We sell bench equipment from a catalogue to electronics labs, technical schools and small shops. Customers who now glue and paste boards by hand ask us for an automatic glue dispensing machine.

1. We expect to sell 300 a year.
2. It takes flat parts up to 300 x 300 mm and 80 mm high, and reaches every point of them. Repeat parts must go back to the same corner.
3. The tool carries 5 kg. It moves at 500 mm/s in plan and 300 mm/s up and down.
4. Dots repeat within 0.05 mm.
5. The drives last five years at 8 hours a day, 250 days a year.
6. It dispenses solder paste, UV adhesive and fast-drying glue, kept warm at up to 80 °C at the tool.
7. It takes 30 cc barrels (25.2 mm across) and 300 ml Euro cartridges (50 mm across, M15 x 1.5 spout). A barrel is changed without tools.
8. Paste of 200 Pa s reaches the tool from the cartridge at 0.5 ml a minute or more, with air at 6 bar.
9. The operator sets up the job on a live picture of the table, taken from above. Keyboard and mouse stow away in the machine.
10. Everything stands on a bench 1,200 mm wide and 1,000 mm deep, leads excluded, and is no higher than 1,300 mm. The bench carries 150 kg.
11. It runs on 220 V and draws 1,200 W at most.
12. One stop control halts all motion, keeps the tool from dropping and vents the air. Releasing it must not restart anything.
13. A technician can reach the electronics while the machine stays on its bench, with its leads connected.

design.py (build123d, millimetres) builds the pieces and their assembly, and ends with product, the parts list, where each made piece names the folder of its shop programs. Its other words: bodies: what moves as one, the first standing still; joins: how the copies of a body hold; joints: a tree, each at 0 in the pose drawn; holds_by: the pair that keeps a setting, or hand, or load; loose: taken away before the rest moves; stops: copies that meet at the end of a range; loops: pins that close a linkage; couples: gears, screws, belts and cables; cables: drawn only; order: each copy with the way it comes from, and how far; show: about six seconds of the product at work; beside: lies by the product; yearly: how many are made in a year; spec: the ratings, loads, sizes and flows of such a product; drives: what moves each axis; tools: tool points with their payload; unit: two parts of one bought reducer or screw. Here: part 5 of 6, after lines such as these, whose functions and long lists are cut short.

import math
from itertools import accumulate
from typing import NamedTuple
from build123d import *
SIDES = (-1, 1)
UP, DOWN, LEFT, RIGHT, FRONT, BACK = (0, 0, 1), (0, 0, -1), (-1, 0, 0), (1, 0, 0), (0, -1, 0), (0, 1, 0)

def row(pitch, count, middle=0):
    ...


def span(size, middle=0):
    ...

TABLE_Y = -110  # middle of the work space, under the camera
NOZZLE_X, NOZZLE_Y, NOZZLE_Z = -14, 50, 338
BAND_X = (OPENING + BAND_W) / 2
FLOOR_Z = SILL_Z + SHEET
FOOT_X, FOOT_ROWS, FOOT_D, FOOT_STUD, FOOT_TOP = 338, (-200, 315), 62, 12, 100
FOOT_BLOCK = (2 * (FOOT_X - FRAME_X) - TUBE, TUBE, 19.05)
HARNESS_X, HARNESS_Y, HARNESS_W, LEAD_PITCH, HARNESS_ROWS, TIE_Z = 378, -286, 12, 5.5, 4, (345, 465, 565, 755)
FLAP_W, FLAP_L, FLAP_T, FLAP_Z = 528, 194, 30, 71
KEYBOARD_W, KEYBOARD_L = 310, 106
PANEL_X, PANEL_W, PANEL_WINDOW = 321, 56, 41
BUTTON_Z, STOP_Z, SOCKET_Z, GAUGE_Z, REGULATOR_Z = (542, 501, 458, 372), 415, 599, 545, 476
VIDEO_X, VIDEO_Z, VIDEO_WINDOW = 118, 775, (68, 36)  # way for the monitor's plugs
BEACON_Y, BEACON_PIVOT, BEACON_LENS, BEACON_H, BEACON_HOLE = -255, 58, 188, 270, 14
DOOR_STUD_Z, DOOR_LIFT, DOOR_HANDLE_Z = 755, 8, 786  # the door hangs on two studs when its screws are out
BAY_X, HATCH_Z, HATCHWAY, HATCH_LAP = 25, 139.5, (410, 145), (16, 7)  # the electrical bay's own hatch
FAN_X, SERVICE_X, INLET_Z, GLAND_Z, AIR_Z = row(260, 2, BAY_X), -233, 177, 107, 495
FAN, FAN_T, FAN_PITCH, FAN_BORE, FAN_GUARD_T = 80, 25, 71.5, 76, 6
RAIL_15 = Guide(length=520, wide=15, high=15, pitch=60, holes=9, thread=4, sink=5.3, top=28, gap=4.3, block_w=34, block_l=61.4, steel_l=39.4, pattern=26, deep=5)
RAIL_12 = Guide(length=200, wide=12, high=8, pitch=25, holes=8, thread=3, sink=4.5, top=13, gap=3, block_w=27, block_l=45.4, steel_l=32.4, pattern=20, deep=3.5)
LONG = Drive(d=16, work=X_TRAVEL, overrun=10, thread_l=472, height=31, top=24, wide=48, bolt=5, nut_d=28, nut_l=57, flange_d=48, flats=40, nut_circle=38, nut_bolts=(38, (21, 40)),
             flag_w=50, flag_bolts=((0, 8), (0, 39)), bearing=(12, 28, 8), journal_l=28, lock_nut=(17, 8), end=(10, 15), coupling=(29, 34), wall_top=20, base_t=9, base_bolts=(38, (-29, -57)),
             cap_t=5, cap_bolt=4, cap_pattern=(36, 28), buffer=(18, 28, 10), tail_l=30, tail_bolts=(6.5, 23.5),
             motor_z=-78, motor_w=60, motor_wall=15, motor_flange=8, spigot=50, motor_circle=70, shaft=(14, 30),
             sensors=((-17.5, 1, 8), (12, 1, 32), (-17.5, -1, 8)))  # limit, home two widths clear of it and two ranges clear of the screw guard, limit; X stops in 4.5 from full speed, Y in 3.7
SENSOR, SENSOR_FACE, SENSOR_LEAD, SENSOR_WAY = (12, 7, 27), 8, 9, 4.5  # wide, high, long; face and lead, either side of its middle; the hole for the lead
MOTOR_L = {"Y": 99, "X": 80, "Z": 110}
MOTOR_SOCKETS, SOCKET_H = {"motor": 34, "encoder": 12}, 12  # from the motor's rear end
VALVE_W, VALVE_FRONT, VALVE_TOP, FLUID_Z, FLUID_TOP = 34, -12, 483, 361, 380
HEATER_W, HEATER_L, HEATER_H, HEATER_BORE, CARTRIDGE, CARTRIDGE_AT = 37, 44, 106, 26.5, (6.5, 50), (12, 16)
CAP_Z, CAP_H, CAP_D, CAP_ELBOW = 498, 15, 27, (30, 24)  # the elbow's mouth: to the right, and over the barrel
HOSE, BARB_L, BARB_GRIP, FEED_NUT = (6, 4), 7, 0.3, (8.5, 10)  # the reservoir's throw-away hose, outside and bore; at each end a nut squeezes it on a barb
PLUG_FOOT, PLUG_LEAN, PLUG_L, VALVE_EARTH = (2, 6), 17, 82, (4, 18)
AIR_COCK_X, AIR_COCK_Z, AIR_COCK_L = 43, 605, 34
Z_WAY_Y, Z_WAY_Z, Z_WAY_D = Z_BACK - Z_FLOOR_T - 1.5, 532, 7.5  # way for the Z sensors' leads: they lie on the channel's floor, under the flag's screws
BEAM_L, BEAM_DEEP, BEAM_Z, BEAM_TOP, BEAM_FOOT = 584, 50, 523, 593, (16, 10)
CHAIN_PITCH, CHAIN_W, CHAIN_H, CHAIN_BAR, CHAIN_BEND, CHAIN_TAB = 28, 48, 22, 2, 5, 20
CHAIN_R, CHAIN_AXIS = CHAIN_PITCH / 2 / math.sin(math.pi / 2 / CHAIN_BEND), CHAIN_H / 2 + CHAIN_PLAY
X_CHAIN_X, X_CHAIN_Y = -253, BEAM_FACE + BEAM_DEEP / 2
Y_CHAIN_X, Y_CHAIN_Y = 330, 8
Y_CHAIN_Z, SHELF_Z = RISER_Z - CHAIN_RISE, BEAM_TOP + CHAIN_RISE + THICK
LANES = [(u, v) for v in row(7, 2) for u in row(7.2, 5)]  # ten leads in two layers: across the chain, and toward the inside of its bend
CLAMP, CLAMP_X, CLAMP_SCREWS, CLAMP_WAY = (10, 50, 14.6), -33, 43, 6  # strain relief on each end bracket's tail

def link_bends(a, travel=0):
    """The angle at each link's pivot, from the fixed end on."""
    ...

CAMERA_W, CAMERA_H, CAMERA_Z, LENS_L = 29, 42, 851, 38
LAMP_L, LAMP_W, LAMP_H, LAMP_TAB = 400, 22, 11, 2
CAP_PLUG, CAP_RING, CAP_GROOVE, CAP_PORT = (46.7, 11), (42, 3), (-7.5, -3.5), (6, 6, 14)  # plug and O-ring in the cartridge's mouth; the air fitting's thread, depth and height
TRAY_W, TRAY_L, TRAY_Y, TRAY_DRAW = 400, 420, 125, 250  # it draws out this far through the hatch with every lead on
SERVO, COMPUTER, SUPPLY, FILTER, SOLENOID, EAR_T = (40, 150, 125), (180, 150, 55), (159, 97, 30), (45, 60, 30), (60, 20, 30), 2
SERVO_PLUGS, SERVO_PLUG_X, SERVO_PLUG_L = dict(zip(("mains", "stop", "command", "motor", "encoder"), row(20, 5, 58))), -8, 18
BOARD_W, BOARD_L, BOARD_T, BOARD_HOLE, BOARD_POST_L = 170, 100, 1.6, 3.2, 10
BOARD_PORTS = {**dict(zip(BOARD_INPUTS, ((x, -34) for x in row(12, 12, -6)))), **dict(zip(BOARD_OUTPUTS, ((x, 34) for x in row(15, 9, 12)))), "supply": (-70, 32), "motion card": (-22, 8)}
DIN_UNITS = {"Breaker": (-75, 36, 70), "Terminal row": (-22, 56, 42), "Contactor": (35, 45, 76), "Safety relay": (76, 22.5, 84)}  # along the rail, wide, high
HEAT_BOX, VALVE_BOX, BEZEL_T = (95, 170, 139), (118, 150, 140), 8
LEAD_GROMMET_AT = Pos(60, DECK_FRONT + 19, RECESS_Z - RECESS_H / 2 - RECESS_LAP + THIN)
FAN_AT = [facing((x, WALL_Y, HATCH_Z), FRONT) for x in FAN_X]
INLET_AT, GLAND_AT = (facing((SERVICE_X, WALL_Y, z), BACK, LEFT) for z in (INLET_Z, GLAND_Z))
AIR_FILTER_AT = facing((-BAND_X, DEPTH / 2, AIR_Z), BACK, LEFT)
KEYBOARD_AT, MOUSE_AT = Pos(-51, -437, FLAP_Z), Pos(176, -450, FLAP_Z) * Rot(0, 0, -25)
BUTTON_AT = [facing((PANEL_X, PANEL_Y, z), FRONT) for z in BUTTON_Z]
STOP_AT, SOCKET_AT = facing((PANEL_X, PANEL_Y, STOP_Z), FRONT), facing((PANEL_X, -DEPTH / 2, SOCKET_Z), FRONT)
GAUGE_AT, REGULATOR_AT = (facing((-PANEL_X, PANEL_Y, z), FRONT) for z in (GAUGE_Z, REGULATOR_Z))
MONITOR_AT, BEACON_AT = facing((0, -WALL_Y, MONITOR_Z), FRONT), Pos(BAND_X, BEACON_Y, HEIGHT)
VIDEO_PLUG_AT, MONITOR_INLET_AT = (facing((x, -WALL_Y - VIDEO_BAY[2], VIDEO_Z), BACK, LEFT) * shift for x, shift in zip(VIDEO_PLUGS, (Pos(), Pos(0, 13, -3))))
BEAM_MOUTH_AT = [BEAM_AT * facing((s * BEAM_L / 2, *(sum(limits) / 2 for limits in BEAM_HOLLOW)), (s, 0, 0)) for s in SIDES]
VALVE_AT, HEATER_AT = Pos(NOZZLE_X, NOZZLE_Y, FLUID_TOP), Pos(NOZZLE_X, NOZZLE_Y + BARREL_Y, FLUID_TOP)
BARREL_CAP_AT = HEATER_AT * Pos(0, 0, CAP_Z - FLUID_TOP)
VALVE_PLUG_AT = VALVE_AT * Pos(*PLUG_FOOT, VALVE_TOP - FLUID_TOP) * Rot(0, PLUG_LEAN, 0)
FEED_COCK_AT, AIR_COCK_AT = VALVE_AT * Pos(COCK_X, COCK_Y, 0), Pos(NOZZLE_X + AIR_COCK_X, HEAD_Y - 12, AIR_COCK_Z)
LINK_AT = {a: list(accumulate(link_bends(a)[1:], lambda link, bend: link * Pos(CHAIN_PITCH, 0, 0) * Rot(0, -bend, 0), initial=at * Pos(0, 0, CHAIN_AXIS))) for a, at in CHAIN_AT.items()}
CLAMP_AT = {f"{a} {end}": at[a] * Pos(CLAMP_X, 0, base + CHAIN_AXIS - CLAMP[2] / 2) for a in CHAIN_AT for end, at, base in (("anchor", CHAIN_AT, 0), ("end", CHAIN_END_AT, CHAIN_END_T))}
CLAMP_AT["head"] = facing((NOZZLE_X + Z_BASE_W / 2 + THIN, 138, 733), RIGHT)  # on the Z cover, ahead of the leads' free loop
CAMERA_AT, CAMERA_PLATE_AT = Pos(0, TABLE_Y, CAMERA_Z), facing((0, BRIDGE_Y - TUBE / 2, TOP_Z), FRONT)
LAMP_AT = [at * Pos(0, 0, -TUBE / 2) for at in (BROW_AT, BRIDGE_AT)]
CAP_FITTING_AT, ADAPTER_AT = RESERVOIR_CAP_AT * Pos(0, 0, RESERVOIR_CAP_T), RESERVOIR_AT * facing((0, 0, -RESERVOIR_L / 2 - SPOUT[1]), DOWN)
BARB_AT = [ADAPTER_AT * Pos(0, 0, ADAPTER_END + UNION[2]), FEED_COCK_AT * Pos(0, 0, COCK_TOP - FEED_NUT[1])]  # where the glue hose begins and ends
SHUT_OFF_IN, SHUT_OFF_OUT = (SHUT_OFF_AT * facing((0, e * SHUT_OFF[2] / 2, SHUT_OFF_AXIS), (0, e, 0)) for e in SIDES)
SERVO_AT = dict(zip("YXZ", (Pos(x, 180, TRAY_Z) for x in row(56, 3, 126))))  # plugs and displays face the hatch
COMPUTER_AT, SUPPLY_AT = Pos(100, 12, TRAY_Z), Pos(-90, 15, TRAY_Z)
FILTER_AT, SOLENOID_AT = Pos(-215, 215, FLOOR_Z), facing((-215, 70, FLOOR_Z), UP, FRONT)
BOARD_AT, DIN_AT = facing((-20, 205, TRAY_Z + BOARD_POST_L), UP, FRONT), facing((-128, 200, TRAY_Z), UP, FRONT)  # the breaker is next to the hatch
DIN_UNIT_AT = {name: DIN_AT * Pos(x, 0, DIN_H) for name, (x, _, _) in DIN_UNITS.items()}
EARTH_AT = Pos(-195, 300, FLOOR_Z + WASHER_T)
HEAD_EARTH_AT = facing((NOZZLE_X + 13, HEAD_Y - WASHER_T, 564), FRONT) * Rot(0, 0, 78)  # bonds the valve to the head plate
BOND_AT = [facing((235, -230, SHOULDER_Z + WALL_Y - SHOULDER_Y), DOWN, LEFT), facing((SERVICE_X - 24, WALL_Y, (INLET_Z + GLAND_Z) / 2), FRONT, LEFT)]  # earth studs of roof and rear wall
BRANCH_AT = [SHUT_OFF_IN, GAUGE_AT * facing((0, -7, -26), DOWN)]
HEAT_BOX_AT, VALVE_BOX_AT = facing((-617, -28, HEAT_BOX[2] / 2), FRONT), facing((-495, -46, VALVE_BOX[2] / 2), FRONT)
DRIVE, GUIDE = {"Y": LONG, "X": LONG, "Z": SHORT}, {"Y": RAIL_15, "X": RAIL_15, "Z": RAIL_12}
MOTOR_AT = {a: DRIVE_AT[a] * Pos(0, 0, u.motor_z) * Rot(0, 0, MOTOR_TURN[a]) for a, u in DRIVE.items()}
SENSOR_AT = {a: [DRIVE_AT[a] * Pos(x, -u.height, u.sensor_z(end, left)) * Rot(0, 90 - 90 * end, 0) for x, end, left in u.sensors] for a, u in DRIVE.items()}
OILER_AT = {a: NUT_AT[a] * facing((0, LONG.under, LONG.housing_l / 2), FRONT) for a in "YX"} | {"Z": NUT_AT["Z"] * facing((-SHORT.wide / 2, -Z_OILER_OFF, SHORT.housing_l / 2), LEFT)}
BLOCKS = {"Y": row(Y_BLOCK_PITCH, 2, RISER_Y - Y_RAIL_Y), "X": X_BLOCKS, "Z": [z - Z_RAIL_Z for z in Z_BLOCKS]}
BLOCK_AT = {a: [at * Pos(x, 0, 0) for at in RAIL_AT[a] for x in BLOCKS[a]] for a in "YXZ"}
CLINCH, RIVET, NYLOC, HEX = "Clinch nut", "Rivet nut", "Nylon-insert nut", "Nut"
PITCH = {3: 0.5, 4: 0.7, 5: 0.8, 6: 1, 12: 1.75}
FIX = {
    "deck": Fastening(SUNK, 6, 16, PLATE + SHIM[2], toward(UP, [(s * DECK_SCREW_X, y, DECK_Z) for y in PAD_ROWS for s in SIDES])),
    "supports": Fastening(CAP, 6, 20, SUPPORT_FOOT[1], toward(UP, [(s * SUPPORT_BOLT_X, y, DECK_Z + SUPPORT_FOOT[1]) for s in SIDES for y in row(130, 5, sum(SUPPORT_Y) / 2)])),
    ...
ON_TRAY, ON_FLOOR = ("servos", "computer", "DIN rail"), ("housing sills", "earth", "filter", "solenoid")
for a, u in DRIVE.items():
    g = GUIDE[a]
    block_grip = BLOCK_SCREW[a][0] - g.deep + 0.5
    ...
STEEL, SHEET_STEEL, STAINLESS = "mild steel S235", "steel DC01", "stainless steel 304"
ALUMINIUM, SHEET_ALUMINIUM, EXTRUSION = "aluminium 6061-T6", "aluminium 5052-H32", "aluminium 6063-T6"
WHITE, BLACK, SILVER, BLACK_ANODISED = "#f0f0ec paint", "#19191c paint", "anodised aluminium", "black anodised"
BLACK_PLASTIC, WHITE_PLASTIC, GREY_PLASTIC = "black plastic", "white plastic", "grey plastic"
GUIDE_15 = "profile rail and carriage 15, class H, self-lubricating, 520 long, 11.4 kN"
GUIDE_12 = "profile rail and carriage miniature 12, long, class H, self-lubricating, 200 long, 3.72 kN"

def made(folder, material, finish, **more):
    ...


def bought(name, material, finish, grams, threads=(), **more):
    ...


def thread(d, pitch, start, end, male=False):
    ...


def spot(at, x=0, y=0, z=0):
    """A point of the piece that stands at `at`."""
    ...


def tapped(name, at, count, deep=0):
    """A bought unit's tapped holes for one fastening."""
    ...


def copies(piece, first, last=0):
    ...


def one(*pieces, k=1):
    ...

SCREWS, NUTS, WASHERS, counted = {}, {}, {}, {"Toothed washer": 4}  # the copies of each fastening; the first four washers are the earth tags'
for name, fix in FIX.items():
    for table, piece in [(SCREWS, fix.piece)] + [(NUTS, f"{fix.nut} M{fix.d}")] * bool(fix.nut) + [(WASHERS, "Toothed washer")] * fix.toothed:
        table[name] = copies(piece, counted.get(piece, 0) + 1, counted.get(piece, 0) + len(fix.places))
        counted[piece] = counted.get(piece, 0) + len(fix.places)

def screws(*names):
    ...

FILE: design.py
def axis_copies(a):
    """The copies of one axis, by their job."""
    k, size = (2 if a == "X" else 1), GUIDE[a].wide
    jobs = ("bracket", "cap", "housing", "tail", "flag", "screw", "nut", "lock nut", "coupling")
    names = (("Z motor bracket", "Z bearing cap", "Z nut housing", "Z end block", "Z sensor flag", "Z ball screw", "Z ball nut", "Z lock nut", "Z coupling", "Z bearing", "Z buffer") if a == "Z" else
             ("Motor bracket", "Bearing cap", "Nut housing", "Tail block", "Sensor flag", "Ball screw", "Ball nut", "Lock nut", "Coupling", "Fixed bearing", "Buffer"))
    pairs = {"inner": f"{names[-2]} inner ring", "outer": f"{names[-2]} outer ring", "buffers": names[-1], "rails": f"Rail {size}"}
    first_sensor = 3 * "YXZ".index(a) + 1
    return {**dict(zip(jobs, one(*names, k=k))), **{job: copies(piece, 2 * k - 1, 2 * k) for job, piece in pairs.items()},
            "motor": f"{a} motor-1", "rotor": f"{a} rotor-1", "port": f"Grease port-{'YXZ'.index(a) + 1}", "blocks": copies(f"Block {size}", 4 * k - 3, 4 * k),
            "sensors": copies("Axis sensor", first_sensor, first_sensor + len(SENSOR_AT[a]) - 1),
            "bushes": [] if a == "Z" else copies("Sensor bush", first_sensor, first_sensor + 2),
            "far end": [] if a == "Z" else one("Tail bearing outer ring", "Tail bearing inner ring", "Circlip", k=k)}


AXES = {a: axis_copies(a) for a in "YXZ"}
LINKS = {"Y": ("frame", "gantry"), "X": ("gantry", "carriage"), "Z": ("carriage", "head")}
TOWARD_MOTOR, OFF_FACE, OFF_RAIL = {"Y": BACK, "X": RIGHT, "Z": UP}, {"Y": LEFT, "X": FRONT, "Z": FRONT}, {"Y": UP, "X": FRONT, "Z": FRONT}
VALVE = one("Valve actuator", "Fluid body", "Nozzle heater", "Nozzle", "Nozzle knob")
LATCH, BARREL_CAP, COCK = one("Valve latch", "Latch lever", "Latch bail"), one("Barrel cap", "Cap elbow", "Elbow ring"), one("Feed cock", "Feed nut")
FULL_CARTRIDGE, ADAPTER = one("Glue cartridge", "Cartridge piston"), one("Spout adapter", "Spout seal", "Hose nut")
CHAIN_LINKS = {a: {f"{a} link {k}": f"{a} chain-{k}" for k in range(1, len(links) + 1)} for a, links in LINK_AT.items()}  # each link is a body on a hinge of the same name
HEAT_BOX_PARTS = ["Heat controller-1", *copies("Instrument", 1, 2), *copies("Instrument face", 1, 2), *copies("Case stud", 1, 4)]
VALVE_BOX_PARTS = [*one("Valve controller", "Controller bezel", "Controller screen", "Controller start key", "Controller power key"), *copies("Bezel stud", 1, 4)]


def standing(a):
    c = AXES[a]
    return [c["bracket"], c["cap"], c["tail"], c["motor"], *c["outer"], *c["buffers"], *c["rails"], *c["sensors"], *c["bushes"], *c["far end"][:1],
            *screws(*(f"{a} {job}" for job in ("rails", "bracket", "tail", "cap", "motor", "sensors")))]


def turning(a):
    c = AXES[a]
    return [c["screw"], c["lock nut"], c["coupling"], c["rotor"], *c["inner"], *c["far end"][1:]]


def sliding(a):
    c = AXES[a]
    return [c["nut"], c["housing"], c["flag"], c["port"], *c["blocks"], *screws(f"{a} blocks", f"{a} nut", f"{a} housing", f"{a} flag")]


# ================================================================ product: joins
RAILS = copies("Side rail", 1, 6)  # left and right: floor, deck, top
CLINCHED_IN = {"Y chain": "Chain tray-1", "door": "Rear wall-1", "hatch": "Rear wall-1", "inlet": "Rear wall-1", "reservoir": "Chain bracket-1", "head clamp": "Z cover-1", "shut-off": "Z cover-1",
               "button panel": "Right band-1", "socket": "Right band-1", "beacon": "Right band-1", "air panel": "Left band-1", "air filter": "Left band-1",
               "magnets": "Front panel-1", "flap leaf": "Flap skin-1", **dict.fromkeys(ON_TRAY, "Electrical tray-1"), **dict.fromkeys(ON_FLOOR, "Floor pan-1")}
RIVETED_IN = {"camera plate": one("Camera bridge"), "lamps": one("Brow tube", "Camera bridge"), "roof": ["Brow tube-1", "Rear cross tube-2"],
              "front cheeks": copies("Front post", 1, 2), "rear cheeks": copies("Rear post", 1, 2), "rear wall": [*one("Sill tube", "Rear cross tube"), *copies("Rear post", 1, 2)]}
DOWELLED_IN = {"support dowels": ["Deck-1"] * 4, "fixture dowels": ["Deck-1"] * 2, "beam dowels": one("Drive riser", "Idle riser"), "Z base dowels": ["Carriage plate-1"] * 2,
               "Y dowels": ["Drive support-1"] * 4, "X dowels": ["Beam-1"] * 4, "jacket dowels": ["Fluid body-1"] * 2, "retainer stop": ["Barrel jacket-1"]}
# MIG on the frame, TIG ground flush on housings and flap, spot welds on the door and the housings' flanges
WELDS = [("Sill tube-1", "Floor pan-1"), ("Hinge bar-1", "Floor pan-1"), ("Harness bar-1", RAILS[3]), ("Harness bar-1", RAILS[5]),
         ("Monitor plate-1", "Brow tube-1"), ("Door frame-1", "Service door-1"), ("Flap skin-1", "Flap pan-1"), ("Mouse pocket-1", "Flap skin-1")]
WELDS += [(runner, "Floor pan-1") for runner in copies("Tray runner", 1, 2)]
WELDS += [("Front panel-1", other) for other in ("Hinge bar-1", "Keyboard recess-1", "Leg-1", "Leg-3")]
for k, band in enumerate(one("Left band", "Right band")):
    low, mid, top = RAILS[k::2]
    WELDS += [(low, other) for other in ("Floor pan-1", "Cross tube-1", "Hinge bar-1", *copies("Leg", 2 * k + 1, 2 * k + 2), *copies("Foot block", 2 * k + 1, 2 * k + 2))]
    WELDS += [(mid, other) for other in ("Cross tube-2", "Cross tube-3", "Rear cross tube-1", *copies("Leg", 2 * k + 1, 2 * k + 2), *one("Front post", "Rear post", k=k + 1), *copies("Deck pad", 1, 8)[k::2])]
    WELDS += [(top, other) for other in ("Brow tube-1", "Camera bridge-1", "Rear cross tube-2", *one("Front post", "Rear post", k=k + 1), *copies("Housing post", 2 * k + 1, 2 * k + 2))]
    WELDS += [(f"Cross tube-{k + 2}", pad) for pad in copies("Deck pad", 2 * k + 1, 2 * k + 2)] + [(f"Rear post-{k + 1}", tube) for tube in copies("Rear cross tube", 1, 2)]
    WELDS += [(band, other) for other in one("Side panel", "Housing flange", k=k + 1)] + [(other, corner) for other in (band, f"Side panel-{k + 1}") for corner in copies("Shoulder corner", 2 * k + 1, 2 * k + 2)]
JOINS = [[*pair, "weld"] for pair in WELDS]
JOINS += [[nut, sheet, "press"] for name, sheet in CLINCHED_IN.items() for nut in NUTS[name]]
JOINS += [[nut, f"Housing flange-{k // 2 + 1}", "press"] for k, nut in enumerate(NUTS["housing fronts"])]
JOINS += [[nut, tubes[k * len(tubes) // len(NUTS[name])], "crimp"] for name, tubes in RIVETED_IN.items() for k, nut in enumerate(NUTS[name])]  # set in the bare tube, before coating
JOINS += [[dowel, host, "press"] for name, hosts in DOWELLED_IN.items() for dowel, host in zip(SCREWS[name], hosts)]  # m6 in H7, drawn at the nominal size
JOINS += [[bush, host, "press"] for a, host in (("Y", "Drive support-1"), ("X", "Beam-1")) for bush in AXES[a]["bushes"]] + [["Z bush-1", "Z base-1", "press"]]  # drawn as squeezed
JOINS += [[stud, sheet, "press"] for kind, count, sheet in (("Tray stud", 4, "Floor pan-1"), ("Door stud", 2, "Rear wall-1")) for stud in copies(kind, 1, count)]  # clinched: the sheet flows into an undercut
JOINS += [["Earth stud-1", "Roof-1", "press"], ["Earth stud-2", "Rear wall-1", "press"]]  # clinched in the bare sheet, and masked for coating
JOINS += [[tie, "Harness bar-1", "tie"] for tie in copies("Cable tie", 1, len(TIE_Z))]
JOINS += [[f"Flap guide-{k}", f"Front cheek-{k}", "glue"] for k in (1, 2)]
JOINS += [[unit, "DIN rail-1", "snap"] for unit in one(*DIN_UNITS)]
JOINS += [[edging, "Beam-1", "glue"] for edging in copies("Beam edging", 1, 2)]
JOINS += [["Switch clip-1", "Pressure switch-1", "clamp"], ["Pressure display-1", "Pressure switch-1", "glue"], ["Workpiece-1", "Fixture plate-1", "rests"],
          ["Barrel-1", "Fluid body-1", "press"],  # a Luer cone, seated by hand and held down by the retainer
          ["Barrel cap-1", "Barrel-1", "press"],  # its O-ring grips the bore, and its jaws lie under the barrel's ears
          ["Barrel piston-1", "Barrel-1", "press"],  # its lip wipes the bore as it follows the glue down
          ["Retainer rubber-1", "Cap retainer-1", "press"],  # its stem is drawn as squeezed
          ["Keyboard-1", "Flap skin-1", "glue"],  # on mounting tape
          ["Cap elbow-1", "Barrel cap-1", "press"], ["Branch fitting-1", "Reservoir shut-off-1", "press"], ["Branch fitting-2", "Pressure switch-1", "press"],  # held by the push-in port's collet
          ["Mains plug-1", "Mains inlet-1", "press"], ["Mains plug-2", "Monitor-1", "press"], ["Video plug-1", "Monitor-1", "press"]]  # held by their contact springs
for c in AXES.values():
    JOINS += [[ring, c["screw"], "press"] for ring in c["inner"] + c["far end"][1:2]]  # k5 journals, drawn at the nominal size; lock nut and circlip hold the rings
    JOINS += [[c["coupling"], c["screw"], "clamp"], [c["coupling"], c["rotor"], "clamp"], [c["buffers"][0], c["cap"], "glue"], [c["buffers"][1], c["tail"], "glue"]]
    JOINS += [[c["port"], c["housing"], "press"]]


# ================================================================ product: order of assembly
def move(way, travel=1):
    return [round(travel * v, 3) + 0 for v in way]


def put(what, way=None, travel=60, *then):
    """A step; `then` holds further moves outward."""
    step = {"put": [what] if isinstance(what, str) else list(what)}
    if then:
        return step | {"path": [move(way, travel), *then]}
    return step | ({"from": move(way), "travel": travel} if way else {})


def group(name, *steps):
    return {"group": name, "steps": list(steps)}


def by_way(names, fix, sense, travel):
    ways = [move(place.z_axis.direction, sense) for place in fix.places]
    return [put([n for n, w in zip(names, ways) if w == way], way, travel) for k, way in enumerate(ways) if way not in ways[:k]]


def fasten(*names):
    """The steps that lay these fastenings' washers, drive their screws, and run on their loose nuts."""
    return [step for name in names for step in by_way(WASHERS.get(name, []), FIX[name], 1, 5) + by_way(SCREWS[name], FIX[name], 1, FIX[name].length + FIX[name].sink + 2)
            + by_way(NUTS[name] if FIX[name].nut == NYLOC else [], FIX[name], -1, 12) if step["put"]]


def press_nuts(*names):
    return [step for name in names for step in by_way(NUTS[name], FIX[name], -1, 8)]


def fasten_rails(a):
    """The screws that lie open go in first; for the others the blocks are pushed to the rails' ends."""
    g, names = GUIDE[a], SCREWS[f"{a} rails"]
    covered = [name for name, x in zip(names, 2 * row(g.pitch, g.holes)) if any(abs(x - middle) < g.block_l / 2 + g.thread for middle in BLOCKS[a])]
    pushes = [move(TOWARD_MOTOR[a], end - middle) for end, middle in zip(span(g.length - g.block_l), BLOCKS[a])]
    return [put([name for name in names if name not in covered], OFF_RAIL[a], 30), put(covered, OFF_RAIL[a], 30) | {"aside": dict(zip(AXES[a]["blocks"], 2 * pushes))}]


def build_axis(a):
    """Rails, sensors, the screw unit as built on the bench, and the motor."""
    c, near, far, steps = AXES[a], TOWARD_MOTOR[a], move(TOWARD_MOTOR[a], -1), []
    for k, rail in enumerate(c["rails"]):
        steps.append(put([rail, *c["blocks"][2 * k:2 * k + 2]], OFF_RAIL[a], 40))
    return [*steps, *fasten_rails(a), *(put(c[job], OFF_FACE[a], 40) for job in ("bushes", "sensors") if c[job]), *fasten(f"{a} sensors", *[f"{a} dowels"] * (DRIVE[a] is LONG)),
            group(f"{a} screw unit",
                  put([c["screw"], c["nut"]]), put(c["housing"], far, DRIVE[a].thread_l), *fasten(f"{a} nut"),
                  put(c["port"], OILER_AT[a].z_axis.direction, 10), put(c["flag"], move(OFF_FACE[a], -1), 10), *fasten(f"{a} flag"),
                  group(f"{a} fixed end", put(c["bracket"]), *(put(rings, far, 30) for rings in zip(c["inner"], c["outer"])), put(c["cap"], far), *fasten(f"{a} cap"), put(c["buffers"][0], far)),
                  put(f"@{a} fixed end", near, 70), put(c["lock nut"], near, 70), put(c["coupling"], near, 70),
                  group(f"{a} far end", put(c["tail"]), put(c["buffers"][1], near)), put(f"@{a} far end", far),
                  *([put(c["far end"][:2], far, 20), put(c["far end"][2], far, 10)] if c["far end"] else [])),
            put(f"@{a} screw unit", OFF_FACE[a], 70), *fasten(f"{a} bracket", f"{a} tail"),
            put([c["motor"], c["rotor"]], near, 40), *fasten(f"{a} motor")]


def link_chain(a):
    """The links snap together between the end brackets, and the leads are clamped at both ends."""
    links, first = list(CHAIN_LINKS[a].values()), 2 * "YX".index(a) + 1
    return [*(put(links[k::2]) | {"in_place": "opened"} for k in (0, 1)),
            put(f"Lead clamp-{first}", UP, 20), put(f"Lead clamp-{first + 1}", DOWN, 20), *fasten(f"{a} anchor clamp", f"{a} end clamp")]


def bond(k):
    """A cover's earth stud, with its washer, tag and nut."""
    inward = BOND_AT[k].z_axis.direction
    return [put(f"Earth stud-{k + 1}", -inward, 15), *(put(copy, inward, 15) for copy in (*one("Toothed washer", "Earth tag", k=k + 2), f"Earth nut-{k + 1}"))]


def build_housing(k, band, *clinched):
    way = move(RIGHT, SIDES[k])
    return [group(f"{band} housing", put(f"{band} band-1"), *press_nuts(*clinched),
                  group(f"{band} flange", put(f"Housing flange-{k + 1}"), put(NUTS["housing fronts"][2 * k:2 * k + 2], way, 8)), put(f"@{band} flange", BACK),
                  put(f"Side panel-{k + 1}", way), put(copies("Shoulder corner", 2 * k + 1, 2 * k + 2), way)),
            put(f"@{band} housing", way, 160)]


ORDER = [
    # the welded frame, on its feet
    put("Floor pan-1"), put(copies("Tray stud", 1, 4), DOWN, 20), *press_nuts(*ON_FLOOR), put(copies("Tray runner", 1, 2), UP),
    put(RAILS[:2], UP), put(["Cross tube-1", "Hinge bar-1"], UP), put(copies("Foot block", 1, 4), UP), put(copies("Leg", 1, 4), UP),
    put(RAILS[2:4], UP), put(["Cross tube-2", "Cross tube-3", "Rear cross tube-1"], UP), put(copies("Deck pad", 1, 8), UP),
    group("front", put("Front panel-1"), *press_nuts("magnets"), put("Keyboard recess-1", BACK)), put("@front", FRONT, 80), put("Sill tube-1", DOWN),
    put(copies("Front post", 1, 2) + copies("Rear post", 1, 2), UP), put(RAILS[4:], UP), put(["Brow tube-1", "Camera bridge-1", "Rear cross tube-2"], UP),
    put(copies("Housing post", 1, 4), UP), put("Monitor plate-1", FRONT), put("Harness bar-1", RIGHT),
    *(step for name in RIVETED_IN for step in by_way(NUTS[name], FIX[name], 1, 14)),
    *(step for k in range(1, 5) for step in (group(f"foot {k}", put(one("Foot", "Foot pad", k=k)), put(f"Foot nut-{k}", UP)), put(f"@foot {k}", DOWN))),
    put("Toothed washer-1", UP), put("Earth tag-1", UP), put(one("Mains filter", "Solenoid valve"), UP), *fasten("earth", "filter", "solenoid"),
    # deck and Y axis
    put(copies("Deck shim", 1, 8), UP, 10), put("Deck-1", UP, 5, move(LEFT, 700)), *fasten("deck"), put(one("Left rear cheek", "Right rear cheek"), FRONT), *fasten("rear cheeks"),
    put(one("Drive support", "Idle support"), UP), *fasten("support dowels", "supports"), put(copies("Y cover", 1, 2), FRONT, 700), *fasten("Y covers"),
    *build_axis("Y"), put("Screw guard-1", LEFT, 100), *fasten("screw guard"),
    group("Y chain", put("Chain tray-1"), *press_nuts("Y chain"), put("Y chain anchor-1", UP), *fasten("Y chain")), put("@Y chain", RIGHT, 100), *fasten("chain tray"),
    put(one("Drive riser", "Idle riser"), UP), put("Y chain end-1", DOWN, 30), *fasten("Y blocks", "Y chain end"), *link_chain("Y"), put("Drive arm-1", UP, 130), *fasten("arm", "Y housing"),
    # X axis
    group("beam", put("Beam-1"), put("Beam edging-1", LEFT, 15), put("Beam edging-2", RIGHT, 15), put("Beam skirt-1", DOWN), put("Beam tag-1", FRONT), put("X chain anchor-1", UP),
          *fasten("skirt", "beam tag", "beam blanks", "X chain", "cover posts"), *build_axis("X")),
    put("@beam", UP, 20, move(RIGHT, 700)), *fasten("beam dowels", "beam"),
    put("Carriage plate-1", FRONT), *fasten("X blocks", "X housing"), put("Beam cover-1", FRONT), *fasten("beam cover"),
    # Z axis and head
    group("Z base", put("Chain bracket-1"), *press_nuts("reservoir"), put("Z base-1", FRONT), put("Z bush-1", RIGHT, 15), *fasten("chain bracket"), put("X chain end-1", DOWN, 30), *fasten("X chain end")),
    put("@Z base", FRONT, 120), *fasten("Z base dowels", "Z base"), *link_chain("X"),
    *build_axis("Z"), put("Z slide-1", FRONT), *fasten("Z blocks", "Z housing"),
    group("Z cover", put("Z cover-1"), *press_nuts("head clamp", "shut-off"), put("Reservoir shut-off-1", LEFT, 20), *fasten("shut-off"), put("Branch fitting-1", DOWN, 15)),
    put("@Z cover", FRONT, 80), put("Lead clamp-5", RIGHT, 20), *fasten("Z cover", "head clamp"),
    group("head", put(VALVE), put(COCK, RIGHT, 20), *fasten("jacket dowels"),
          group("jacket", put("Barrel jacket-1"), put("Cartridge heater-1", UP), *fasten("cartridge", "retainer stop")), put("@jacket", UP, 140), put(LATCH, DOWN, 3, move(LEFT, 30)), *fasten("latch"),
          put("Barrel-1", UP, 130), put("Barrel piston-1", UP), put(BARREL_CAP, UP) | {"turn": {"at": spot(BARREL_CAP_AT), "axis": UP, "angle": -90}},
          group("retainer", put("Cap retainer-1"), put("Retainer rubber-1", DOWN, 15)), put("@retainer", LEFT), put("Retainer pivot-1", LEFT, 25),
          put("Valve spacer-1", BACK), put("Head plate-1", BACK), put("Toothed washer-4", FRONT, 10), put("Earth tag-4", FRONT, 10), *fasten("valve", "head earth")),
    put("@head", FRONT), *fasten("head plate"), put("Air cock-1", FRONT),
    # camera, lamps, reservoir and table
    group("camera", put("Camera plate-1"), put("Camera-1", FRONT), *fasten("camera"), put("Lens-1", DOWN)), put("@camera", UP, 120), *fasten("camera plate"),
    put(copies("Lamp", 1, 2), DOWN, 20), *fasten("lamps"),
    put("Reservoir-1", UP), *fasten("reservoir"), put(FULL_CARTRIDGE, LEFT, 250), put(ADAPTER, RIGHT, 20),
    group("reservoir cap", put("Reservoir cap-1"), put("Cap O-ring-1", RIGHT, 20), put("Cap fitting-1", LEFT, 15)), put("@reservoir cap", LEFT, 30),
    put("Fixture plate-1", UP, 10, move(FRONT, 450)), *fasten("fixture dowels", "fixture"), put("Back stop-1", UP, 20), put("Side stop-1", UP, 20), put("Deck bracket-1", UP), *fasten("stops", "deck bracket"),
    # covers
    put(copies("Cable tie", 1, len(TIE_Z))) | {"in_place": "tied"},
    put(copies("Post sleeve", 1, 2), RIGHT, 30), put(copies("Post sleeve", 3, 4), LEFT, 30),
    put("Front cheek-1", FRONT, 120), put("Front cheek-2", FRONT, 120), *fasten("front cheeks"), put("Flap guide-1", RIGHT), put("Flap guide-2", LEFT),
    group("rear", put("Rear wall-1"), *press_nuts("door", "hatch", "inlet"), put(copies("Door stud", 1, 2), FRONT, 10), *bond(1),
          put(one("Mains inlet", "Cable gland"), BACK), put("Gland nut-1", FRONT), *fasten("inlet")),
    put("@rear", BACK), *fasten("rear wall"), group("roof", put("Roof-1"), *bond(0), put("Roof edging-1") | {"in_place": "wound"}), put("@roof", UP, 260), *fasten("roof"),
    put(one("Monitor", "Screen"), FRONT), *fasten("monitor"), put(["Video plug-1", "Mains plug-2"], BACK, 40, move(DOWN, 200), move(FRONT, 200)),
    group("door", put("Service door-1"), put("Door frame-1", FRONT), put("Window-1", FRONT), put("Handle-2", BACK), *fasten("window", "door handle")),
    put("@door", UP, DOOR_LIFT, move(BACK, 60)), *fasten("door"),
    # electrics: the tray slides in through the hatchway, complete
    group("tray", put("Electrical tray-1"), *press_nuts(*ON_TRAY), put([*one("Power supply", "Computer", "DIN rail"), *copies("Servo drive", 1, 3)], UP),
          *fasten("supply", *ON_TRAY, "board posts"), put(one(*DIN_UNITS), UP), put("Terminal board-1", UP), *fasten("board")),
    put("@tray", BACK, 600), *fasten("tray"),
    group("hatch", put("Bay hatch-1"), put(copies("Fan", 1, 2), FRONT), put(copies("Fan guard", 1, 2), BACK), *fasten("fans")), put("@hatch", BACK), *fasten("hatch"),
    *build_housing(0, "Left", "air panel", "air filter"), *build_housing(1, "Right", "button panel", "socket", "beacon"), put("Air filter-1", BACK), *fasten("housing fronts", "housing tops", "housing sills", "air filter"),
    # controls, beacon and flap
    group("buttons", put("Button panel-1"),
          *(put([f"Button body-{k + 1}", cap], FRONT) for k, cap in enumerate(["Red button-1", "Green button-1", *copies("Plain button", 1, 2)])), put(copies("Button nut", 1, 4), BACK),
          put(one("Stop button body", "Stop button head"), FRONT), put("Stop button nut-1", BACK), put("Stop button contacts-1", BACK)),
    put("@buttons", FRONT), *fasten("button panel"), put("Pendant socket-1", FRONT), *fasten("socket"),
    group("air controls", put("Air panel-1"), put("Regulator-1", FRONT), put("Regulator nut-1", BACK), put(one("Pressure switch", "Pressure display"), FRONT), put("Switch clip-1", BACK), put("Branch fitting-2", BACK)),
    put("@air controls", FRONT), *fasten("air panel"),
    put(one("Beacon foot", "Beacon stem", "Beacon body", "Beacon lens", "Beacon pivot"), UP), *fasten("beacon"), put(copies("Pot magnet", 1, 2), FRONT), *fasten("magnets"),
    group("flap", put("Flap skin-1"), *press_nuts("flap leaf"), put("Mouse pocket-1", DOWN), put("Flap pan-1", DOWN), put("Handle-1", DOWN), *fasten("handle"), put(one("Fixed leaf", "Flap leaf"), UP), *fasten("flap leaf")),
    put("@flap", FRONT), *fasten("fixed leaf"),
    put("Lead grommet-1", UP), put(one("Keyboard", "Mouse"), UP), put("Mains plug-1", BACK), put("Workpiece-1", UP, 20), put(HEAT_BOX_PARTS, UP), put(VALVE_BOX_PARTS, UP),
]


# ================================================================ product: cables and hoses
RUBBER, GREY_LEAD, EARTH_WIRE, AIR_TUBE = "black rubber", "grey rubber", "#9ac01c plastic", "#e0782a plastic"
BUNDLE = [(y, z) for z in row(7, 5, 192) for y in row(7, 7, 35)]  # the leads that leave the tray cross it here, below the hatchway's top
SLACK_Y, FLOOR_WAY, OVER_RAIL = 35 + TRAY_DRAW / 2, (-256, -110), 115  # where they reach the housings; the way round the tray; the height over the floor rails


def cable(d, finish, *way):
    """A lead along straight runs with rounded corners; through a place it passes along that place's x. A body's name holds for what comes after it."""
    body, points = "frame", []
    for item in way:
        if isinstance(item, str):
            body = item
        else:
            points.append((body, item.position, item.x_axis.direction) if isinstance(item, Location) else (body, Vector(*item), None))
    runs = [b[1] - a[1] for a, b in zip(points, points[1:])]
    points[0], points[-1] = (*points[0][:2], runs[0]), (*points[-1][:2], runs[-1])
    through = []
    for k, (body, point, along) in enumerate(points):
        if along is not None:
            through.append((body, point, along))
            continue
        before, after = runs[k - 1:k + 1]
        room = min(run.length * (0.48 if other[2] is None else 0.9) for run, other in ((before, points[k - 1]), (after, points[k + 1])))
        back = min(room, max(2 * d, 3.5 * d * math.tan(math.radians(before.get_angle(after) / 2))))
        through += [(body, point - before.normalized() * back, before), (body, point + after.normalized() * back, after)]
    return {"d": d, "finish": finish, "through": [[body, move(point), move(run.normalized())] for body, point, run in through]}


def in_clamp(name, k):
    u, v = LANES[k]
    return [CLAMP_AT[name] * Rot(0, 0, 0 if "anchor" in name else 180) * Pos(x, u, CLAMP[2] / 2 + v) for x in span(CLAMP[0] + 2)]


def through_chain(a, k):
    """From clamp to clamp, by way of every link."""
    links = [item for body, at in zip(CHAIN_LINKS[a], LINK_AT[a]) for item in (body, at * Pos(CHAIN_PITCH / 2, *LANES[k]))]
    return [*in_clamp(f"{a} anchor", k), *links, LINKS[a][1], *in_clamp(f"{a} end", k)]


def to_gantry(k):
    """Up the right housing, and through the Y chain."""
    u, v = LANES[k]
    low = Y_CHAIN_Z + CHAIN_AXIS + v
    return [(352 + u, SLACK_Y - v, low), (Y_CHAIN_X + u, 80, low), *through_chain("Y", k), (Y_CHAIN_X + u, 285 - v, low + 2 * CHAIN_R - 2 * v)]


def to_carriage(k, x=-100):
    """On through the hollow beam, back through the X chain, and out to x."""
    u, v = LANES[k]
    _, y, level = spot(BEAM_MOUTH_AT[1], u, -v)
    low = BEAM_TOP + CHAIN_AXIS + v
    return [*to_gantry(k), (Y_CHAIN_X + u, 285 - v, level), (Y_CHAIN_X + u, y, level), (-325 - v, y, level), (-325 - v, X_CHAIN_Y + u, low), *through_chain("X", k),
            (x - v, X_CHAIN_Y + u, low + 2 * CHAIN_R - 2 * v)]


def to_head(k, start_x):
    """Behind the Z cover to its clamp, round the loop that hangs there for the Z stroke, and down its front."""
    (u, v), (x, _, z) = LANES[k], in_clamp("head", k)[0].position
    return [(start_x - v, 170 + v, z), (x, 170 + v, z), *in_clamp("head", k), (x, 104 - u, z), (x, 104 - u, 652 + v), (x + 40, 104 - u, 652 + v), (x + 40, 104 - u, 750 - v), (x - 20, 62 - u, 750 - v), "head"]


def off_tray(k, x, *way):
    """From a socket into the bundle, and off the tray's side to x. The slant is the slack for drawing the tray out."""
    (y, z), last = BUNDLE[k], way[-1]
    return [*way, *[(*last[:2], z)] * (len(way) == 1), (last[0], y, z), (BAY_X + math.copysign(TRAY_W / 2 + 25, x), y, z), (x, y + TRAY_DRAW / 2, z)]


def to_front(k, start, x, y):
    """On along a housing's wall to y."""
    way = off_tray(k, math.copysign(330, x), start)
    return [*way, (x, *way[-1][1:]), (x, y, way[-1][2])]


def on_bar(k, z):
    """The leads that are tied to the harness bar lie in pairs, the even ones inward."""
    return (row(LEAD_PITCH, 2, HARNESS_X)[k % 2], HARNESS_Y + LEAD_PITCH * (k // 2 + 0.5), z)


def up_corner(k, start, top):
    """On up the right housing's front corner, ahead of the X motor's sweep."""
    return [*to_front(28 + k, start, *on_bar(k, 0)[:2]), on_bar(k, top)]


def round_tray(k, y, x):
    """On the floor from y, round the tray's nose, and over the right floor rail to x."""
    left, front, low = *(way + 6 * k for way in FLOOR_WAY), FLOOR_Z + 3
    return [(left, y, low), (left, front, low), (180, front, low), (250, front, OVER_RAIL), (x, front, OVER_RAIL)]


def floor_to_carriage(k, y, lane, x=-100):
    riser = 352 + LANES[lane][0]
    return [*round_tray(k, y, riser), (riser, SLACK_Y - LANES[lane][1], OVER_RAIL), *to_carriage(lane, x)]


def from_bench(at, x, dx, dz):
    """From a controller's back, along the bench and in through the gland."""
    start, y = spot(at, x, -30, BEZEL_T - (HEAT_BOX if at is HEAT_BOX_AT else VALVE_BOX)[1]), 440 + dx + 3 * dz
    return [start, (start[0], start[1] + 40, start[2]), (start[0], 280, 4), (start[0], y, 4), (SERVICE_X + dx, y, 4), (SERVICE_X + dx, 400 + dz, GLAND_Z + dz), (SERVICE_X + dx, 305, GLAND_Z + dz)]


def hop(d, finish, start, end, level):
    """A link between two upright terminals on the tray."""
    return cable(d, finish, start, (*start[:2], level), (*end[:2], level), end)


def plug(a, name, out=0, x=SERVO_PLUG_X):
    return spot(SERVO_AT[a], x, SERVO[1] / 2 + SERVO_PLUG_L + out, SERVO_PLUGS[name])


def past_drive(a, name):
    """From a drive's plug, round and forward along its side."""
    return [plug(a, name), plug(a, name, 24), plug(a, name, 24, 30), plug(a, name, -SERVO[1] - 26, 30)]


def behind_drives(a, name, out, end, level, x=SERVO_PLUG_X):
    """From a drive's plug to an upright terminal on the tray's left half."""
    corner = plug(a, name, out, x)
    return [plug(a, name, 0, x), corner, (-20, *corner[1:]), (-20, corner[1], level), (*end[:2], level), end]


def clamp_of(name, x, end):
    return spot(DIN_UNIT_AT[name], x, 32 * end, 0.7 * DIN_UNITS[name][2])


def port(name):
    return spot(BOARD_AT, *BOARD_PORTS[name], BOARD_T)


def on_computer(x, y=-60):
    return spot(COMPUTER_AT, x, y, COMPUTER[2])


HEATER_LEAD = [spot(HEATER_AT, CARTRIDGE_AT[0] + x, CARTRIDGE_AT[1], HEATER_H + 3.5) for x in (32, CARTRIDGE[0] / 2)]
CABLES = [
    # mains and earth
    cable(7, RUBBER, spot(INLET_AT, 0, -15, -12), spot(INLET_AT, 0, -15, 80), (SERVICE_X + 90, 500, 3.5), (SERVICE_X + 90, 560, 3.5)),
    cable(6, RUBBER, spot(INLET_AT, 0, 10, -26), spot(INLET_AT, 0, 10, -58), spot(FILTER_AT, 0, 70, 60), spot(FILTER_AT, 0, 17, 60), spot(FILTER_AT, 0, 17, FILTER[2])),
    cable(3, EARTH_WIRE, spot(INLET_AT, 0, -11, -26), spot(INLET_AT, 0, -11, -47), spot(EARTH_AT, -38, 0, 2.5), spot(EARTH_AT, -16, 0, 2.5)),
    cable(3, EARTH_WIRE, spot(INLET_AT, 0, -18, -26), spot(INLET_AT, 0, -18, -40), spot(BOND_AT[1], -45, 0, 40), spot(BOND_AT[1], -45, 0, 4), spot(BOND_AT[1], -16, 0, 4)),
    cable(3, EARTH_WIRE, spot(EARTH_AT, -12, 0, 4), spot(EARTH_AT, -12, 0, 20), *round_tray(-2, 260, on_bar(7, 0)[0]), on_bar(7, OVER_RAIL), on_bar(7, 865), spot(BOND_AT[0], -60, 0, 4), spot(BOND_AT[0], -16, 0, 4)),
    cable(3, EARTH_WIRE, "head", *(spot(VALVE_AT, *VALVE_EARTH, VALVE_TOP - FLUID_TOP + z) for z in (4, 24)), spot(HEAD_EARTH_AT, -36, 0, 2.5), spot(HEAD_EARTH_AT, -16, 0, 2.5)),

    cable(6, RUBBER, *off_tray(0, -255, clamp_of("Breaker", 0, -1)), (-255, 160, 130), spot(FILTER_AT, 0, -17, 60), spot(FILTER_AT, 0, -17, FILTER[2])),
    hop(6, RUBBER, clamp_of("Breaker", 0, 1), clamp_of("Terminal row", -9, 1), 160),
    hop(6, RUBBER, clamp_of("Terminal row", 18, -1), clamp_of("Contactor", 4.5, -1), 163),
    hop(5, RUBBER, clamp_of("Terminal row", 9, 1), spot(SUPPLY_AT, SUPPLY[0] / 2 - 8, -19, 18), 155),
    hop(5, RUBBER, clamp_of("Terminal row", 0, 1), on_computer(-84, 20), 162),
    *(cable(6, RUBBER, *behind_drives(a, "mains", out, clamp_of("Contactor", x, 1), 165)) for a, out, x in zip("YXZ", row(7, 3, 31), row(13, 3))),
    *(cable(5, RUBBER, *from_bench(at, -25, dx, 7), *off_tray(k, -250, clamp_of("Terminal row", x, -1))[::-1]) for k, at, dx, x in ((1, HEAT_BOX_AT, -7, -18), (2, VALVE_BOX_AT, 7, -9))),
    # 24 V and signals in the cabinet
    hop(5, RUBBER, spot(SUPPLY_AT, SUPPLY[0] / 2 - 8, 19, 18), port("supply"), 133),
    hop(6, GREY_LEAD, on_computer(-72, 60), port("motion card"), 157),
    *(cable(5, GREY_LEAD, *past_drive(a, "command"), (*past_drive(a, "command")[-1][:2], 168), (*on_computer(x, 40)[:2], 168), on_computer(x, 40)) for a, x in zip("YXZ", row(48, 3, 36))),
    cable(4, RUBBER, *off_tray(3, -240, port("air valve")), (-240, SLACK_Y, 143), spot(SOLENOID_AT, z=76), spot(SOLENOID_AT, z=SOLENOID[2] + 26)),
    *(cable(4, RUBBER, port(name), (*port(name)[:2], 203), (port(name)[0], *spot(at, 0, 63.5, FAN_T / 2)[1:]), spot(at, 25, 63.5, FAN_T / 2), spot(at, 25, FAN / 2, FAN_T / 2))
      for name, at in zip(("left fan", "right fan"), FAN_AT)),
    cable(5, GREY_LEAD, *from_bench(VALVE_BOX_AT, 0, 0, 0), *off_tray(4, -245, port("trigger"))[::-1]),
    # stop circuit: button, reset, board, contactor coil and mirror contact, the drives' stop and STO inputs, and the Z drive's brake contact and coil
    cable(5, GREY_LEAD, *to_front(5, clamp_of("Safety relay", 8, -1), 364, -312), spot(STOP_AT, 43, 0, -40), spot(STOP_AT, 14.5, 0, -40)),
    cable(4, GREY_LEAD, *to_front(6, clamp_of("Safety relay", 3, -1), 364, -294), (364, -294, BUTTON_Z[3]), (PANEL_X, -294, BUTTON_Z[3]), spot(BUTTON_AT[3], z=-37)),
    hop(4, GREY_LEAD, port("safety relay"), clamp_of("Safety relay", 8, 1), 167),
    *(hop(4, GREY_LEAD, clamp_of("Safety relay", start, -1), clamp_of("Contactor", end, -1), level) for start, end, level in ((-8, -4.5, 165), (-3, -13.5, 170))),
    *(cable(4, GREY_LEAD, *behind_drives(a, "stop", out, clamp_of("Safety relay", x, 1), 171)) for a, out, x in zip("YXZ", row(7, 3, 31), row(5, 3, -3))),
    *(cable(4, RUBBER, *behind_drives("Z", name, 43, port("brake"), level, SERVO_PLUG_X - 5)) for name, level in (("command", 185), ("motor", 191))),
    # motors and encoders
    *(cable(6 - k, RUBBER, *off_tray(7 + k, -374, *past_drive("Y", name)), (-374, 265 + 12 * k, BUNDLE[7][1]), (-374, 265 + 12 * k, 455),
            spot(MOTOR_AT["Y"], 85, 0, z - MOTOR_L["Y"]), spot(MOTOR_AT["Y"], 30 + SOCKET_H, 0, z - MOTOR_L["Y"])) for k, (name, z) in enumerate(MOTOR_SOCKETS.items())),
    *(cable(6 - k, RUBBER, *off_tray(9 + k, 366, *past_drive("X", name)), *to_gantry(4 + 5 * k), (spot(MOTOR_AT["X"], z=z - MOTOR_L["X"])[0], 270, BEAM_Z + 70),
            spot(MOTOR_AT["X"], 70, 0, z - MOTOR_L["X"]), spot(MOTOR_AT["X"], 30 + SOCKET_H, 0, z - MOTOR_L["X"])) for k, (name, z) in enumerate(MOTOR_SOCKETS.items())),
    *(cable(6 - k, RUBBER, *off_tray(11 + k, 338, *past_drive("Z", name)), *to_carriage(5 * k), (-100, *spot(MOTOR_AT["Z"], 58, 0, z - MOTOR_L["Z"])[1:]),
            spot(MOTOR_AT["Z"], 58, 0, z - MOTOR_L["Z"]), spot(MOTOR_AT["Z"], 20 + SOCKET_H, 0, z - MOTOR_L["Z"])) for k, (name, z) in enumerate(MOTOR_SOCKETS.items())),
    # axis sensors
    *(cable(2.5, GREY_LEAD, *off_tray(14 + k, -335, port(f"Y{k + 1}")), (-335, 286, BUNDLE[14][1]), (-335, 286, 289), (-281, 286, 289), (-278, 296, spot(at)[2]), (-281, 270, spot(at)[2]),
            spot(at, 0, -20, SENSOR_LEAD), spot(at, 0, 0, SENSOR_LEAD)) for k, at in enumerate(SENSOR_AT["Y"])),
    *(cable(2.5, GREY_LEAD, *off_tray(17 + k, 359, port(f"X{k + 1}")), *to_gantry(3), (Y_CHAIN_X, 288, spot(at)[2]), (Y_CHAIN_X, *spot(at, 0, -16)[1:]),
            spot(at, 0, -16, SENSOR_LEAD), spot(at, 0, 0, SENSOR_LEAD)) for k, at in enumerate(SENSOR_AT["X"])),
    *(cable(2.5, RUBBER, *off_tray(20 + k, 359, port(f"Z{k + 1}")), *to_carriage(8), (-103, 165, 691), (NOZZLE_X + 62, 165, 691), (NOZZLE_X + 64, Z_WAY_Y, z),
            (NOZZLE_X, Z_WAY_Y, z), spot(at, 0, 4.5, SENSOR[2] / 2)) for k, (at, z) in enumerate(zip(SENSOR_AT["Z"], row(-2.6, 2, Z_WAY_Z)))),
    # front controls, beacon, monitor, camera and lamps
    *(cable(4, GREY_LEAD, *to_front(22 + k, port(f"button {k + 1}"), 372 - 4 * k, -298), (372 - 4 * k, -298, z), (PANEL_X, -298, z), spot(BUTTON_AT[k], z=-37)) for k, z in enumerate(BUTTON_Z[:3])),
    cable(4, GREY_LEAD, *to_front(25, port("pressure"), -381, -290), (-381, -290, GAUGE_Z + 8), spot(GAUGE_AT, 0, 8, -60), spot(GAUGE_AT, 0, 8, -26)),
    cable(4, RUBBER, *up_corner(0, on_computer(48), SOCKET_Z), (PANEL_X, on_bar(0, 0)[1], SOCKET_Z), spot(SOCKET_AT, z=-22)),
    cable(4, GREY_LEAD, *up_corner(1, port("beacon"), 867), (BAND_X, BEACON_Y, 877), spot(BEACON_AT, z=127)),
    *(cable(5.5, RUBBER, *up_corner(k, start, 817), (295, y, 817), (end[0], y, 817), (end[0], -296, 817), (end[0], -296, VIDEO_Z), end)
      for k, start, y, end in ((4, on_computer(36), -247, spot(VIDEO_PLUG_AT, z=38)), (2, clamp_of("Terminal row", 18, 1), -255, spot(MONITOR_INLET_AT, 0, -13, 48)))),
    cable(4, RUBBER, *up_corner(3, on_computer(24), 869), (270, -262, 869), (60, TABLE_Y, 881), spot(CAMERA_AT, CAMERA_W / 2, 0, 30)),
    *(cable(4, GREY_LEAD, *up_corner(5 + k, port(f"lamp {k + 1}"), 815), (255, -258 + 5 * k, 815), spot(at, 255, 0, -8), spot(at, LAMP_L / 2, 0, -8)) for k, at in enumerate(LAMP_AT)),
    # keyboard and mouse
    *(cable(4, RUBBER, *to_front(k, on_computer(x), 366, -190 + dx), (90 + dx, -190 + dx, 119), spot(LEAD_GROMMET_AT, 30 + dx, 22, 29), spot(LEAD_GROMMET_AT, 30 + dx, 22, -16),
            spot(LEAD_GROMMET_AT, dx, 0, -16), spot(LEAD_GROMMET_AT, dx, 0, 14), "flap", *way)
      for k, x, dx, way in ((26, 60, -2.5, [(57, -372, FLAP_Z + 8), spot(KEYBOARD_AT, 108, KEYBOARD_L / 2, 8)]),
                            (27, 72, 2.5, [(90, -366, FLAP_Z + 2), (112, -368, FLAP_Z + 2), (112, -420, FLAP_Z + 2), "mouse", spot(MOUSE_AT, -44, 0, 4)]))),
    # air: filter, regulator, pressure switch, solenoid valve, then the backs of the pistons in reservoir and barrel.
    # Feed cock and reservoir shut-off shut: the valve works from the barrel, and the vented reservoir can be opened. All open: it works from the reservoir too.
    # Air cock shut: it vents the barrel, which the reservoir then fills from below.
    cable(6, AIR_TUBE, spot(AIR_FILTER_AT, z=-12), spot(AIR_FILTER_AT, z=-45), (-382, 270, AIR_Z), (-382, -280, REGULATOR_Z - 4), spot(REGULATOR_AT, 0, -4, -70), spot(REGULATOR_AT, 0, -4, -42)),
    cable(4, AIR_TUBE, spot(REGULATOR_AT, 0, 5, -42), spot(REGULATOR_AT, 0, 5, -66), spot(BRANCH_AT[1], 5, 0, 40), spot(BRANCH_AT[1], 5, 0, 20)),
    cable(4, AIR_TUBE, spot(BRANCH_AT[1], -5, 0, 20), spot(BRANCH_AT[1], -5, 0, 54), (-382, -270, GAUGE_Z - 7), (-382, -270, 140), (-240, -95, 140), spot(SOLENOID_AT, 75, 0, 15), spot(SOLENOID_AT, 40, 0, 15)),
    cable(4, AIR_TUBE, spot(SOLENOID_AT, -40, 0, 15), spot(SOLENOID_AT, -65, 0, 15), *floor_to_carriage(1, 135, 2, -120), spot(BRANCH_AT[0], -5, 40, 42), spot(BRANCH_AT[0], -5, 0, 42), spot(BRANCH_AT[0], -5, 0, 20)),
    cable(4, AIR_TUBE, "carriage", spot(SHUT_OFF_OUT), spot(SHUT_OFF_OUT, z=22), spot(SHUT_OFF_OUT, 0, -100, 22), *(spot(CAP_FITTING_AT, z=CAP_PORT[2] + z) for z in (27, 0))),
    cable(4, AIR_TUBE, "carriage", spot(BRANCH_AT[0], 5, 0, 20), spot(BRANCH_AT[0], 5, 0, 42), spot(BRANCH_AT[0], 5, 52, 42), *to_head(2, -132), spot(AIR_COCK_AT, z=AIR_COCK_L + 25), spot(AIR_COCK_AT, z=AIR_COCK_L)),
    cable(4, BLACK_PLASTIC, "head", spot(AIR_COCK_AT), spot(AIR_COCK_AT, z=-20), *(spot(BARREL_CAP_AT, CAP_ELBOW[0], 0, CAP_ELBOW[1] + z) for z in (25, 0))),
    # glue hose, valve lead, and the heaters' lead with its branch to the nozzle
    cable(HOSE[0], BLACK_PLASTIC, "carriage", spot(BARB_AT[0]), spot(BARB_AT[0], z=34), *to_head(7, 162), spot(FEED_COCK_AT, 14, 10, 170), spot(FEED_COCK_AT, z=70), spot(BARB_AT[1])),
    cable(5, RUBBER, *from_bench(VALVE_BOX_AT, 25, 7, -7), *floor_to_carriage(0, 255, 1), *to_head(1, -100), spot(VALVE_PLUG_AT, z=PLUG_L + 35), spot(VALVE_PLUG_AT, z=PLUG_L)),
    cable(5, RUBBER, *from_bench(HEAT_BOX_AT, 25, -7, -7), *floor_to_carriage(-1, 255, 6), *to_head(6, -100), spot(HEATER_AT, 58, 40, 190), *HEATER_LEAD),
    cable(2.5, RUBBER, "head", HEATER_LEAD[1], spot(HEATER_AT, 23, CARTRIDGE_AT[1], HEATER_H + 3.5), spot(VALVE_AT, 22, 25, HEATER_H), spot(VALVE_AT, 22, 25, -4), spot(VALVE_AT, 0, 25, -14), spot(VALVE_AT, 0, 25, -29), spot(VALVE_AT, 0, 14, -29)),
]


# ================================================================ product: the chains' motion
def chain_hinges(a):
    """Each link bends one way only; the first and the last take up the pins' play."""
    bodies, last = [LINKS[a][0], *CHAIN_LINKS[a]], len(LINK_AT[a]) - 1
    return [{"name": bodies[k + 1], "type": "hinge", "on": bodies[k], "moves": bodies[k + 1], "at": spot(at), "axis": move(at.y_axis.direction, -1),
             "range": [-bend - {0: 0.5, last: 3}.get(k, 0), 180 / CHAIN_BEND - bend], "limp": True} for k, (at, bend) in enumerate(zip(LINK_AT[a], link_bends(a)))]


def rolling(*moves):
    """Moves of the axes, each with its seconds, in steps of a quarter link at most."""
    here, steps = dict.fromkeys(AXES, 0), []
    for there, seconds in moves:
        count = max((math.ceil(4 * abs(there[a] - here[a]) / CHAIN_PITCH) for a in there.keys() & CHAIN_LINKS), default=1)
        for k in range(1, count + 1):
            pose = {a: here[a] + (there[a] - here[a]) * k / count for a in there}
            for a in there.keys() & CHAIN_LINKS:
                pose |= [(hinge, bend - drawn) for hinge, bend, drawn in zip(CHAIN_LINKS[a], link_bends(a, pose[a]), link_bends(a))][1:-1]
            steps.append({"move": {joint: round(value, 3) for joint, value in sorted(pose.items())}, "seconds": round(seconds / count, 3), "steady": True})
        here |= there
    return steps


product = {
    "name": "Automatic glue dispensing machine",
    "yearly": 300,
    "pieces": {
        "Floor pan": made("floor_pan", SHEET_STEEL, WHITE),
        "Side rail": made("side_rail", STEEL, WHITE),
        "Cross tube": made("cross_tube", STEEL, WHITE),
        "Rear cross tube": made("rear_cross_tube", STEEL, WHITE),
        "Brow tube": made("brow_tube", STEEL, WHITE),
        "Camera bridge": made("camera_bridge", STEEL, WHITE),
        "Leg": made("leg", STEEL, WHITE),
        "Front post": made("front_post", STEEL, WHITE),
        "Rear post": made("rear_post", STEEL, WHITE),
        "Sill tube": made("sill_tube", STEEL, WHITE),
        "Hinge bar": made("hinge_bar", STEEL, WHITE),
        "Harness bar": made("harness_bar", STEEL, WHITE),
        "Deck pad": made("deck_pad", STEEL, WHITE),
        "Tray runner": made("tray_runner", STEEL, WHITE),
        "Foot block": made("foot_block", STEEL, WHITE, threads=thread(FOOT_STUD, PITCH[FOOT_STUD], 0, FOOT_BLOCK[2])),
        "Housing post": made("housing_post", STEEL, WHITE),
        "Monitor plate": made("monitor_plate", STEEL, WHITE),
        "Front panel": made("front_panel", SHEET_STEEL, WHITE),
        "Keyboard recess": made("keyboard_recess", SHEET_STEEL, WHITE),
        "Left band": made("left_band", SHEET_STEEL, BLACK),
        "Right band": made("right_band", SHEET_STEEL, BLACK),
        "Side panel": made("side_panel", SHEET_STEEL, BLACK),
        "Shoulder corner": made("shoulder_corner", SHEET_STEEL, BLACK),
        "Housing flange": made("housing_flange", SHEET_STEEL, BLACK),
        "Front cheek": made("front_cheek", SHEET_STEEL, BLACK),
        "Flap guide": made("flap_guide", "ABS", BLACK_PLASTIC),
        "Left rear cheek": made("left_rear_cheek", SHEET_STEEL, BLACK),
        "Right rear cheek": made("right_rear_cheek", SHEET_STEEL, BLACK),
        "Roof": made("roof", SHEET_STEEL, WHITE),
        "Rear wall": made("rear_wall", SHEET_STEEL, WHITE),
        "Bay hatch": made("bay_hatch", SHEET_STEEL, WHITE),
        "Service door": made("service_door", SHEET_STEEL, WHITE),
        "Door frame": made("door_frame", SHEET_STEEL, WHITE),
        "Window": made("window", "acrylic", "#1fa5e8 plastic"),
        "Flap pan": made("flap_pan", SHEET_STEEL, WHITE),
        "Flap skin": made("flap_skin", SHEET_STEEL, WHITE),
        "Mouse pocket": made("mouse_pocket", SHEET_STEEL, WHITE),
        "Button panel": made("button_panel", SHEET_STEEL, WHITE),
        "Air panel": made("air_panel", SHEET_STEEL, WHITE),
        "Deck": made("deck", ALUMINIUM, SILVER),
        "Fixture plate": made("fixture_plate", ALUMINIUM, BLACK_ANODISED),
        "Back stop": made("back_stop", ALUMINIUM, SILVER),
        "Side stop": made("side_stop", ALUMINIUM, SILVER),
        "Deck bracket": made("deck_bracket", STAINLESS, "stainless steel"),
        "Drive support": made("drive_support", EXTRUSION, SILVER),
        "Idle support": made("idle_support", EXTRUSION, SILVER),
        "Y cover": made("y_cover", STAINLESS, "stainless steel"),
        "Screw guard": made("screw_guard", SHEET_STEEL, BLACK),
        "Chain tray": made("chain_tray", SHEET_STEEL, BLACK),
        "Drive riser": made("drive_riser", ALUMINIUM, SILVER),
        "Idle riser": made("idle_riser", ALUMINIUM, SILVER),
        "Drive arm": made("drive_arm", ALUMINIUM, SILVER),
        "Motor bracket": made("motor_bracket", ALUMINIUM, SILVER),
        "Bearing cap": made("bearing_cap", ALUMINIUM, SILVER),
        "Nut housing": made("nut_housing", ALUMINIUM, SILVER),
        "Sensor flag": made("sensor_flag", SHEET_STEEL, "zinc steel"),
        "Tail block": made("tail_block", ALUMINIUM, SILVER),
        "Beam": made("beam", EXTRUSION, BLACK_ANODISED),
        "Beam cover": made("beam_cover", SHEET_ALUMINIUM, WHITE),
        "Beam tag": made("beam_tag", SHEET_ALUMINIUM, SILVER),
        "Beam skirt": made("beam_skirt", SHEET_ALUMINIUM, SILVER),
        "Carriage plate": made("carriage_plate", ALUMINIUM, BLACK_ANODISED),
        "Chain bracket": made("chain_bracket", SHEET_STEEL, BLACK),
        "Z base": made("z_base", ALUMINIUM, SILVER),
        "Z motor bracket": made("z_motor_bracket", ALUMINIUM, SILVER),
        "Z bearing cap": made("z_bearing_cap", ALUMINIUM, SILVER),
        "Z nut housing": made("z_nut_housing", ALUMINIUM, SILVER),
        "Z sensor flag": made("z_sensor_flag", SHEET_STEEL, "zinc steel"),
        "Z end block": made("z_end_block", ALUMINIUM, SILVER),
        "Z slide": made("z_slide", ALUMINIUM, SILVER),
        "Z cover": made("z_cover", SHEET_ALUMINIUM, WHITE),
        "Head plate": made("head_plate", ALUMINIUM, BLACK_ANODISED),
        "Valve spacer": made("valve_spacer", "phenolic laminate", "dark brown plastic"),
        "Barrel jacket": made("barrel_jacket", ALUMINIUM, BLACK_ANODISED),
        "Cap retainer": made("cap_retainer", ALUMINIUM, SILVER),
        "Camera plate": made("camera_plate", ALUMINIUM, BLACK_ANODISED),
        "Electrical tray": made("electrical_tray", SHEET_ALUMINIUM, "aluminium"),
        "Terminal board": made("terminal_board", "FR4", "green plastic"),
        "Rail 15": bought(GUIDE_15, "bearing steel", "ground steel", 750),
        "Block 15": bought(GUIDE_15, "bearing steel", "ground steel", 180, tapped("Y blocks", BLOCK_AT["Y"][0], 4, RAIL_15.deep)),
        "Rail 12": bought(GUIDE_12, "bearing steel", "ground steel", 130),
        "Block 12": bought(GUIDE_12, "bearing steel", "ground steel", 54, tapped("Z blocks", BLOCK_AT["Z"][0], 4, RAIL_12.deep)),
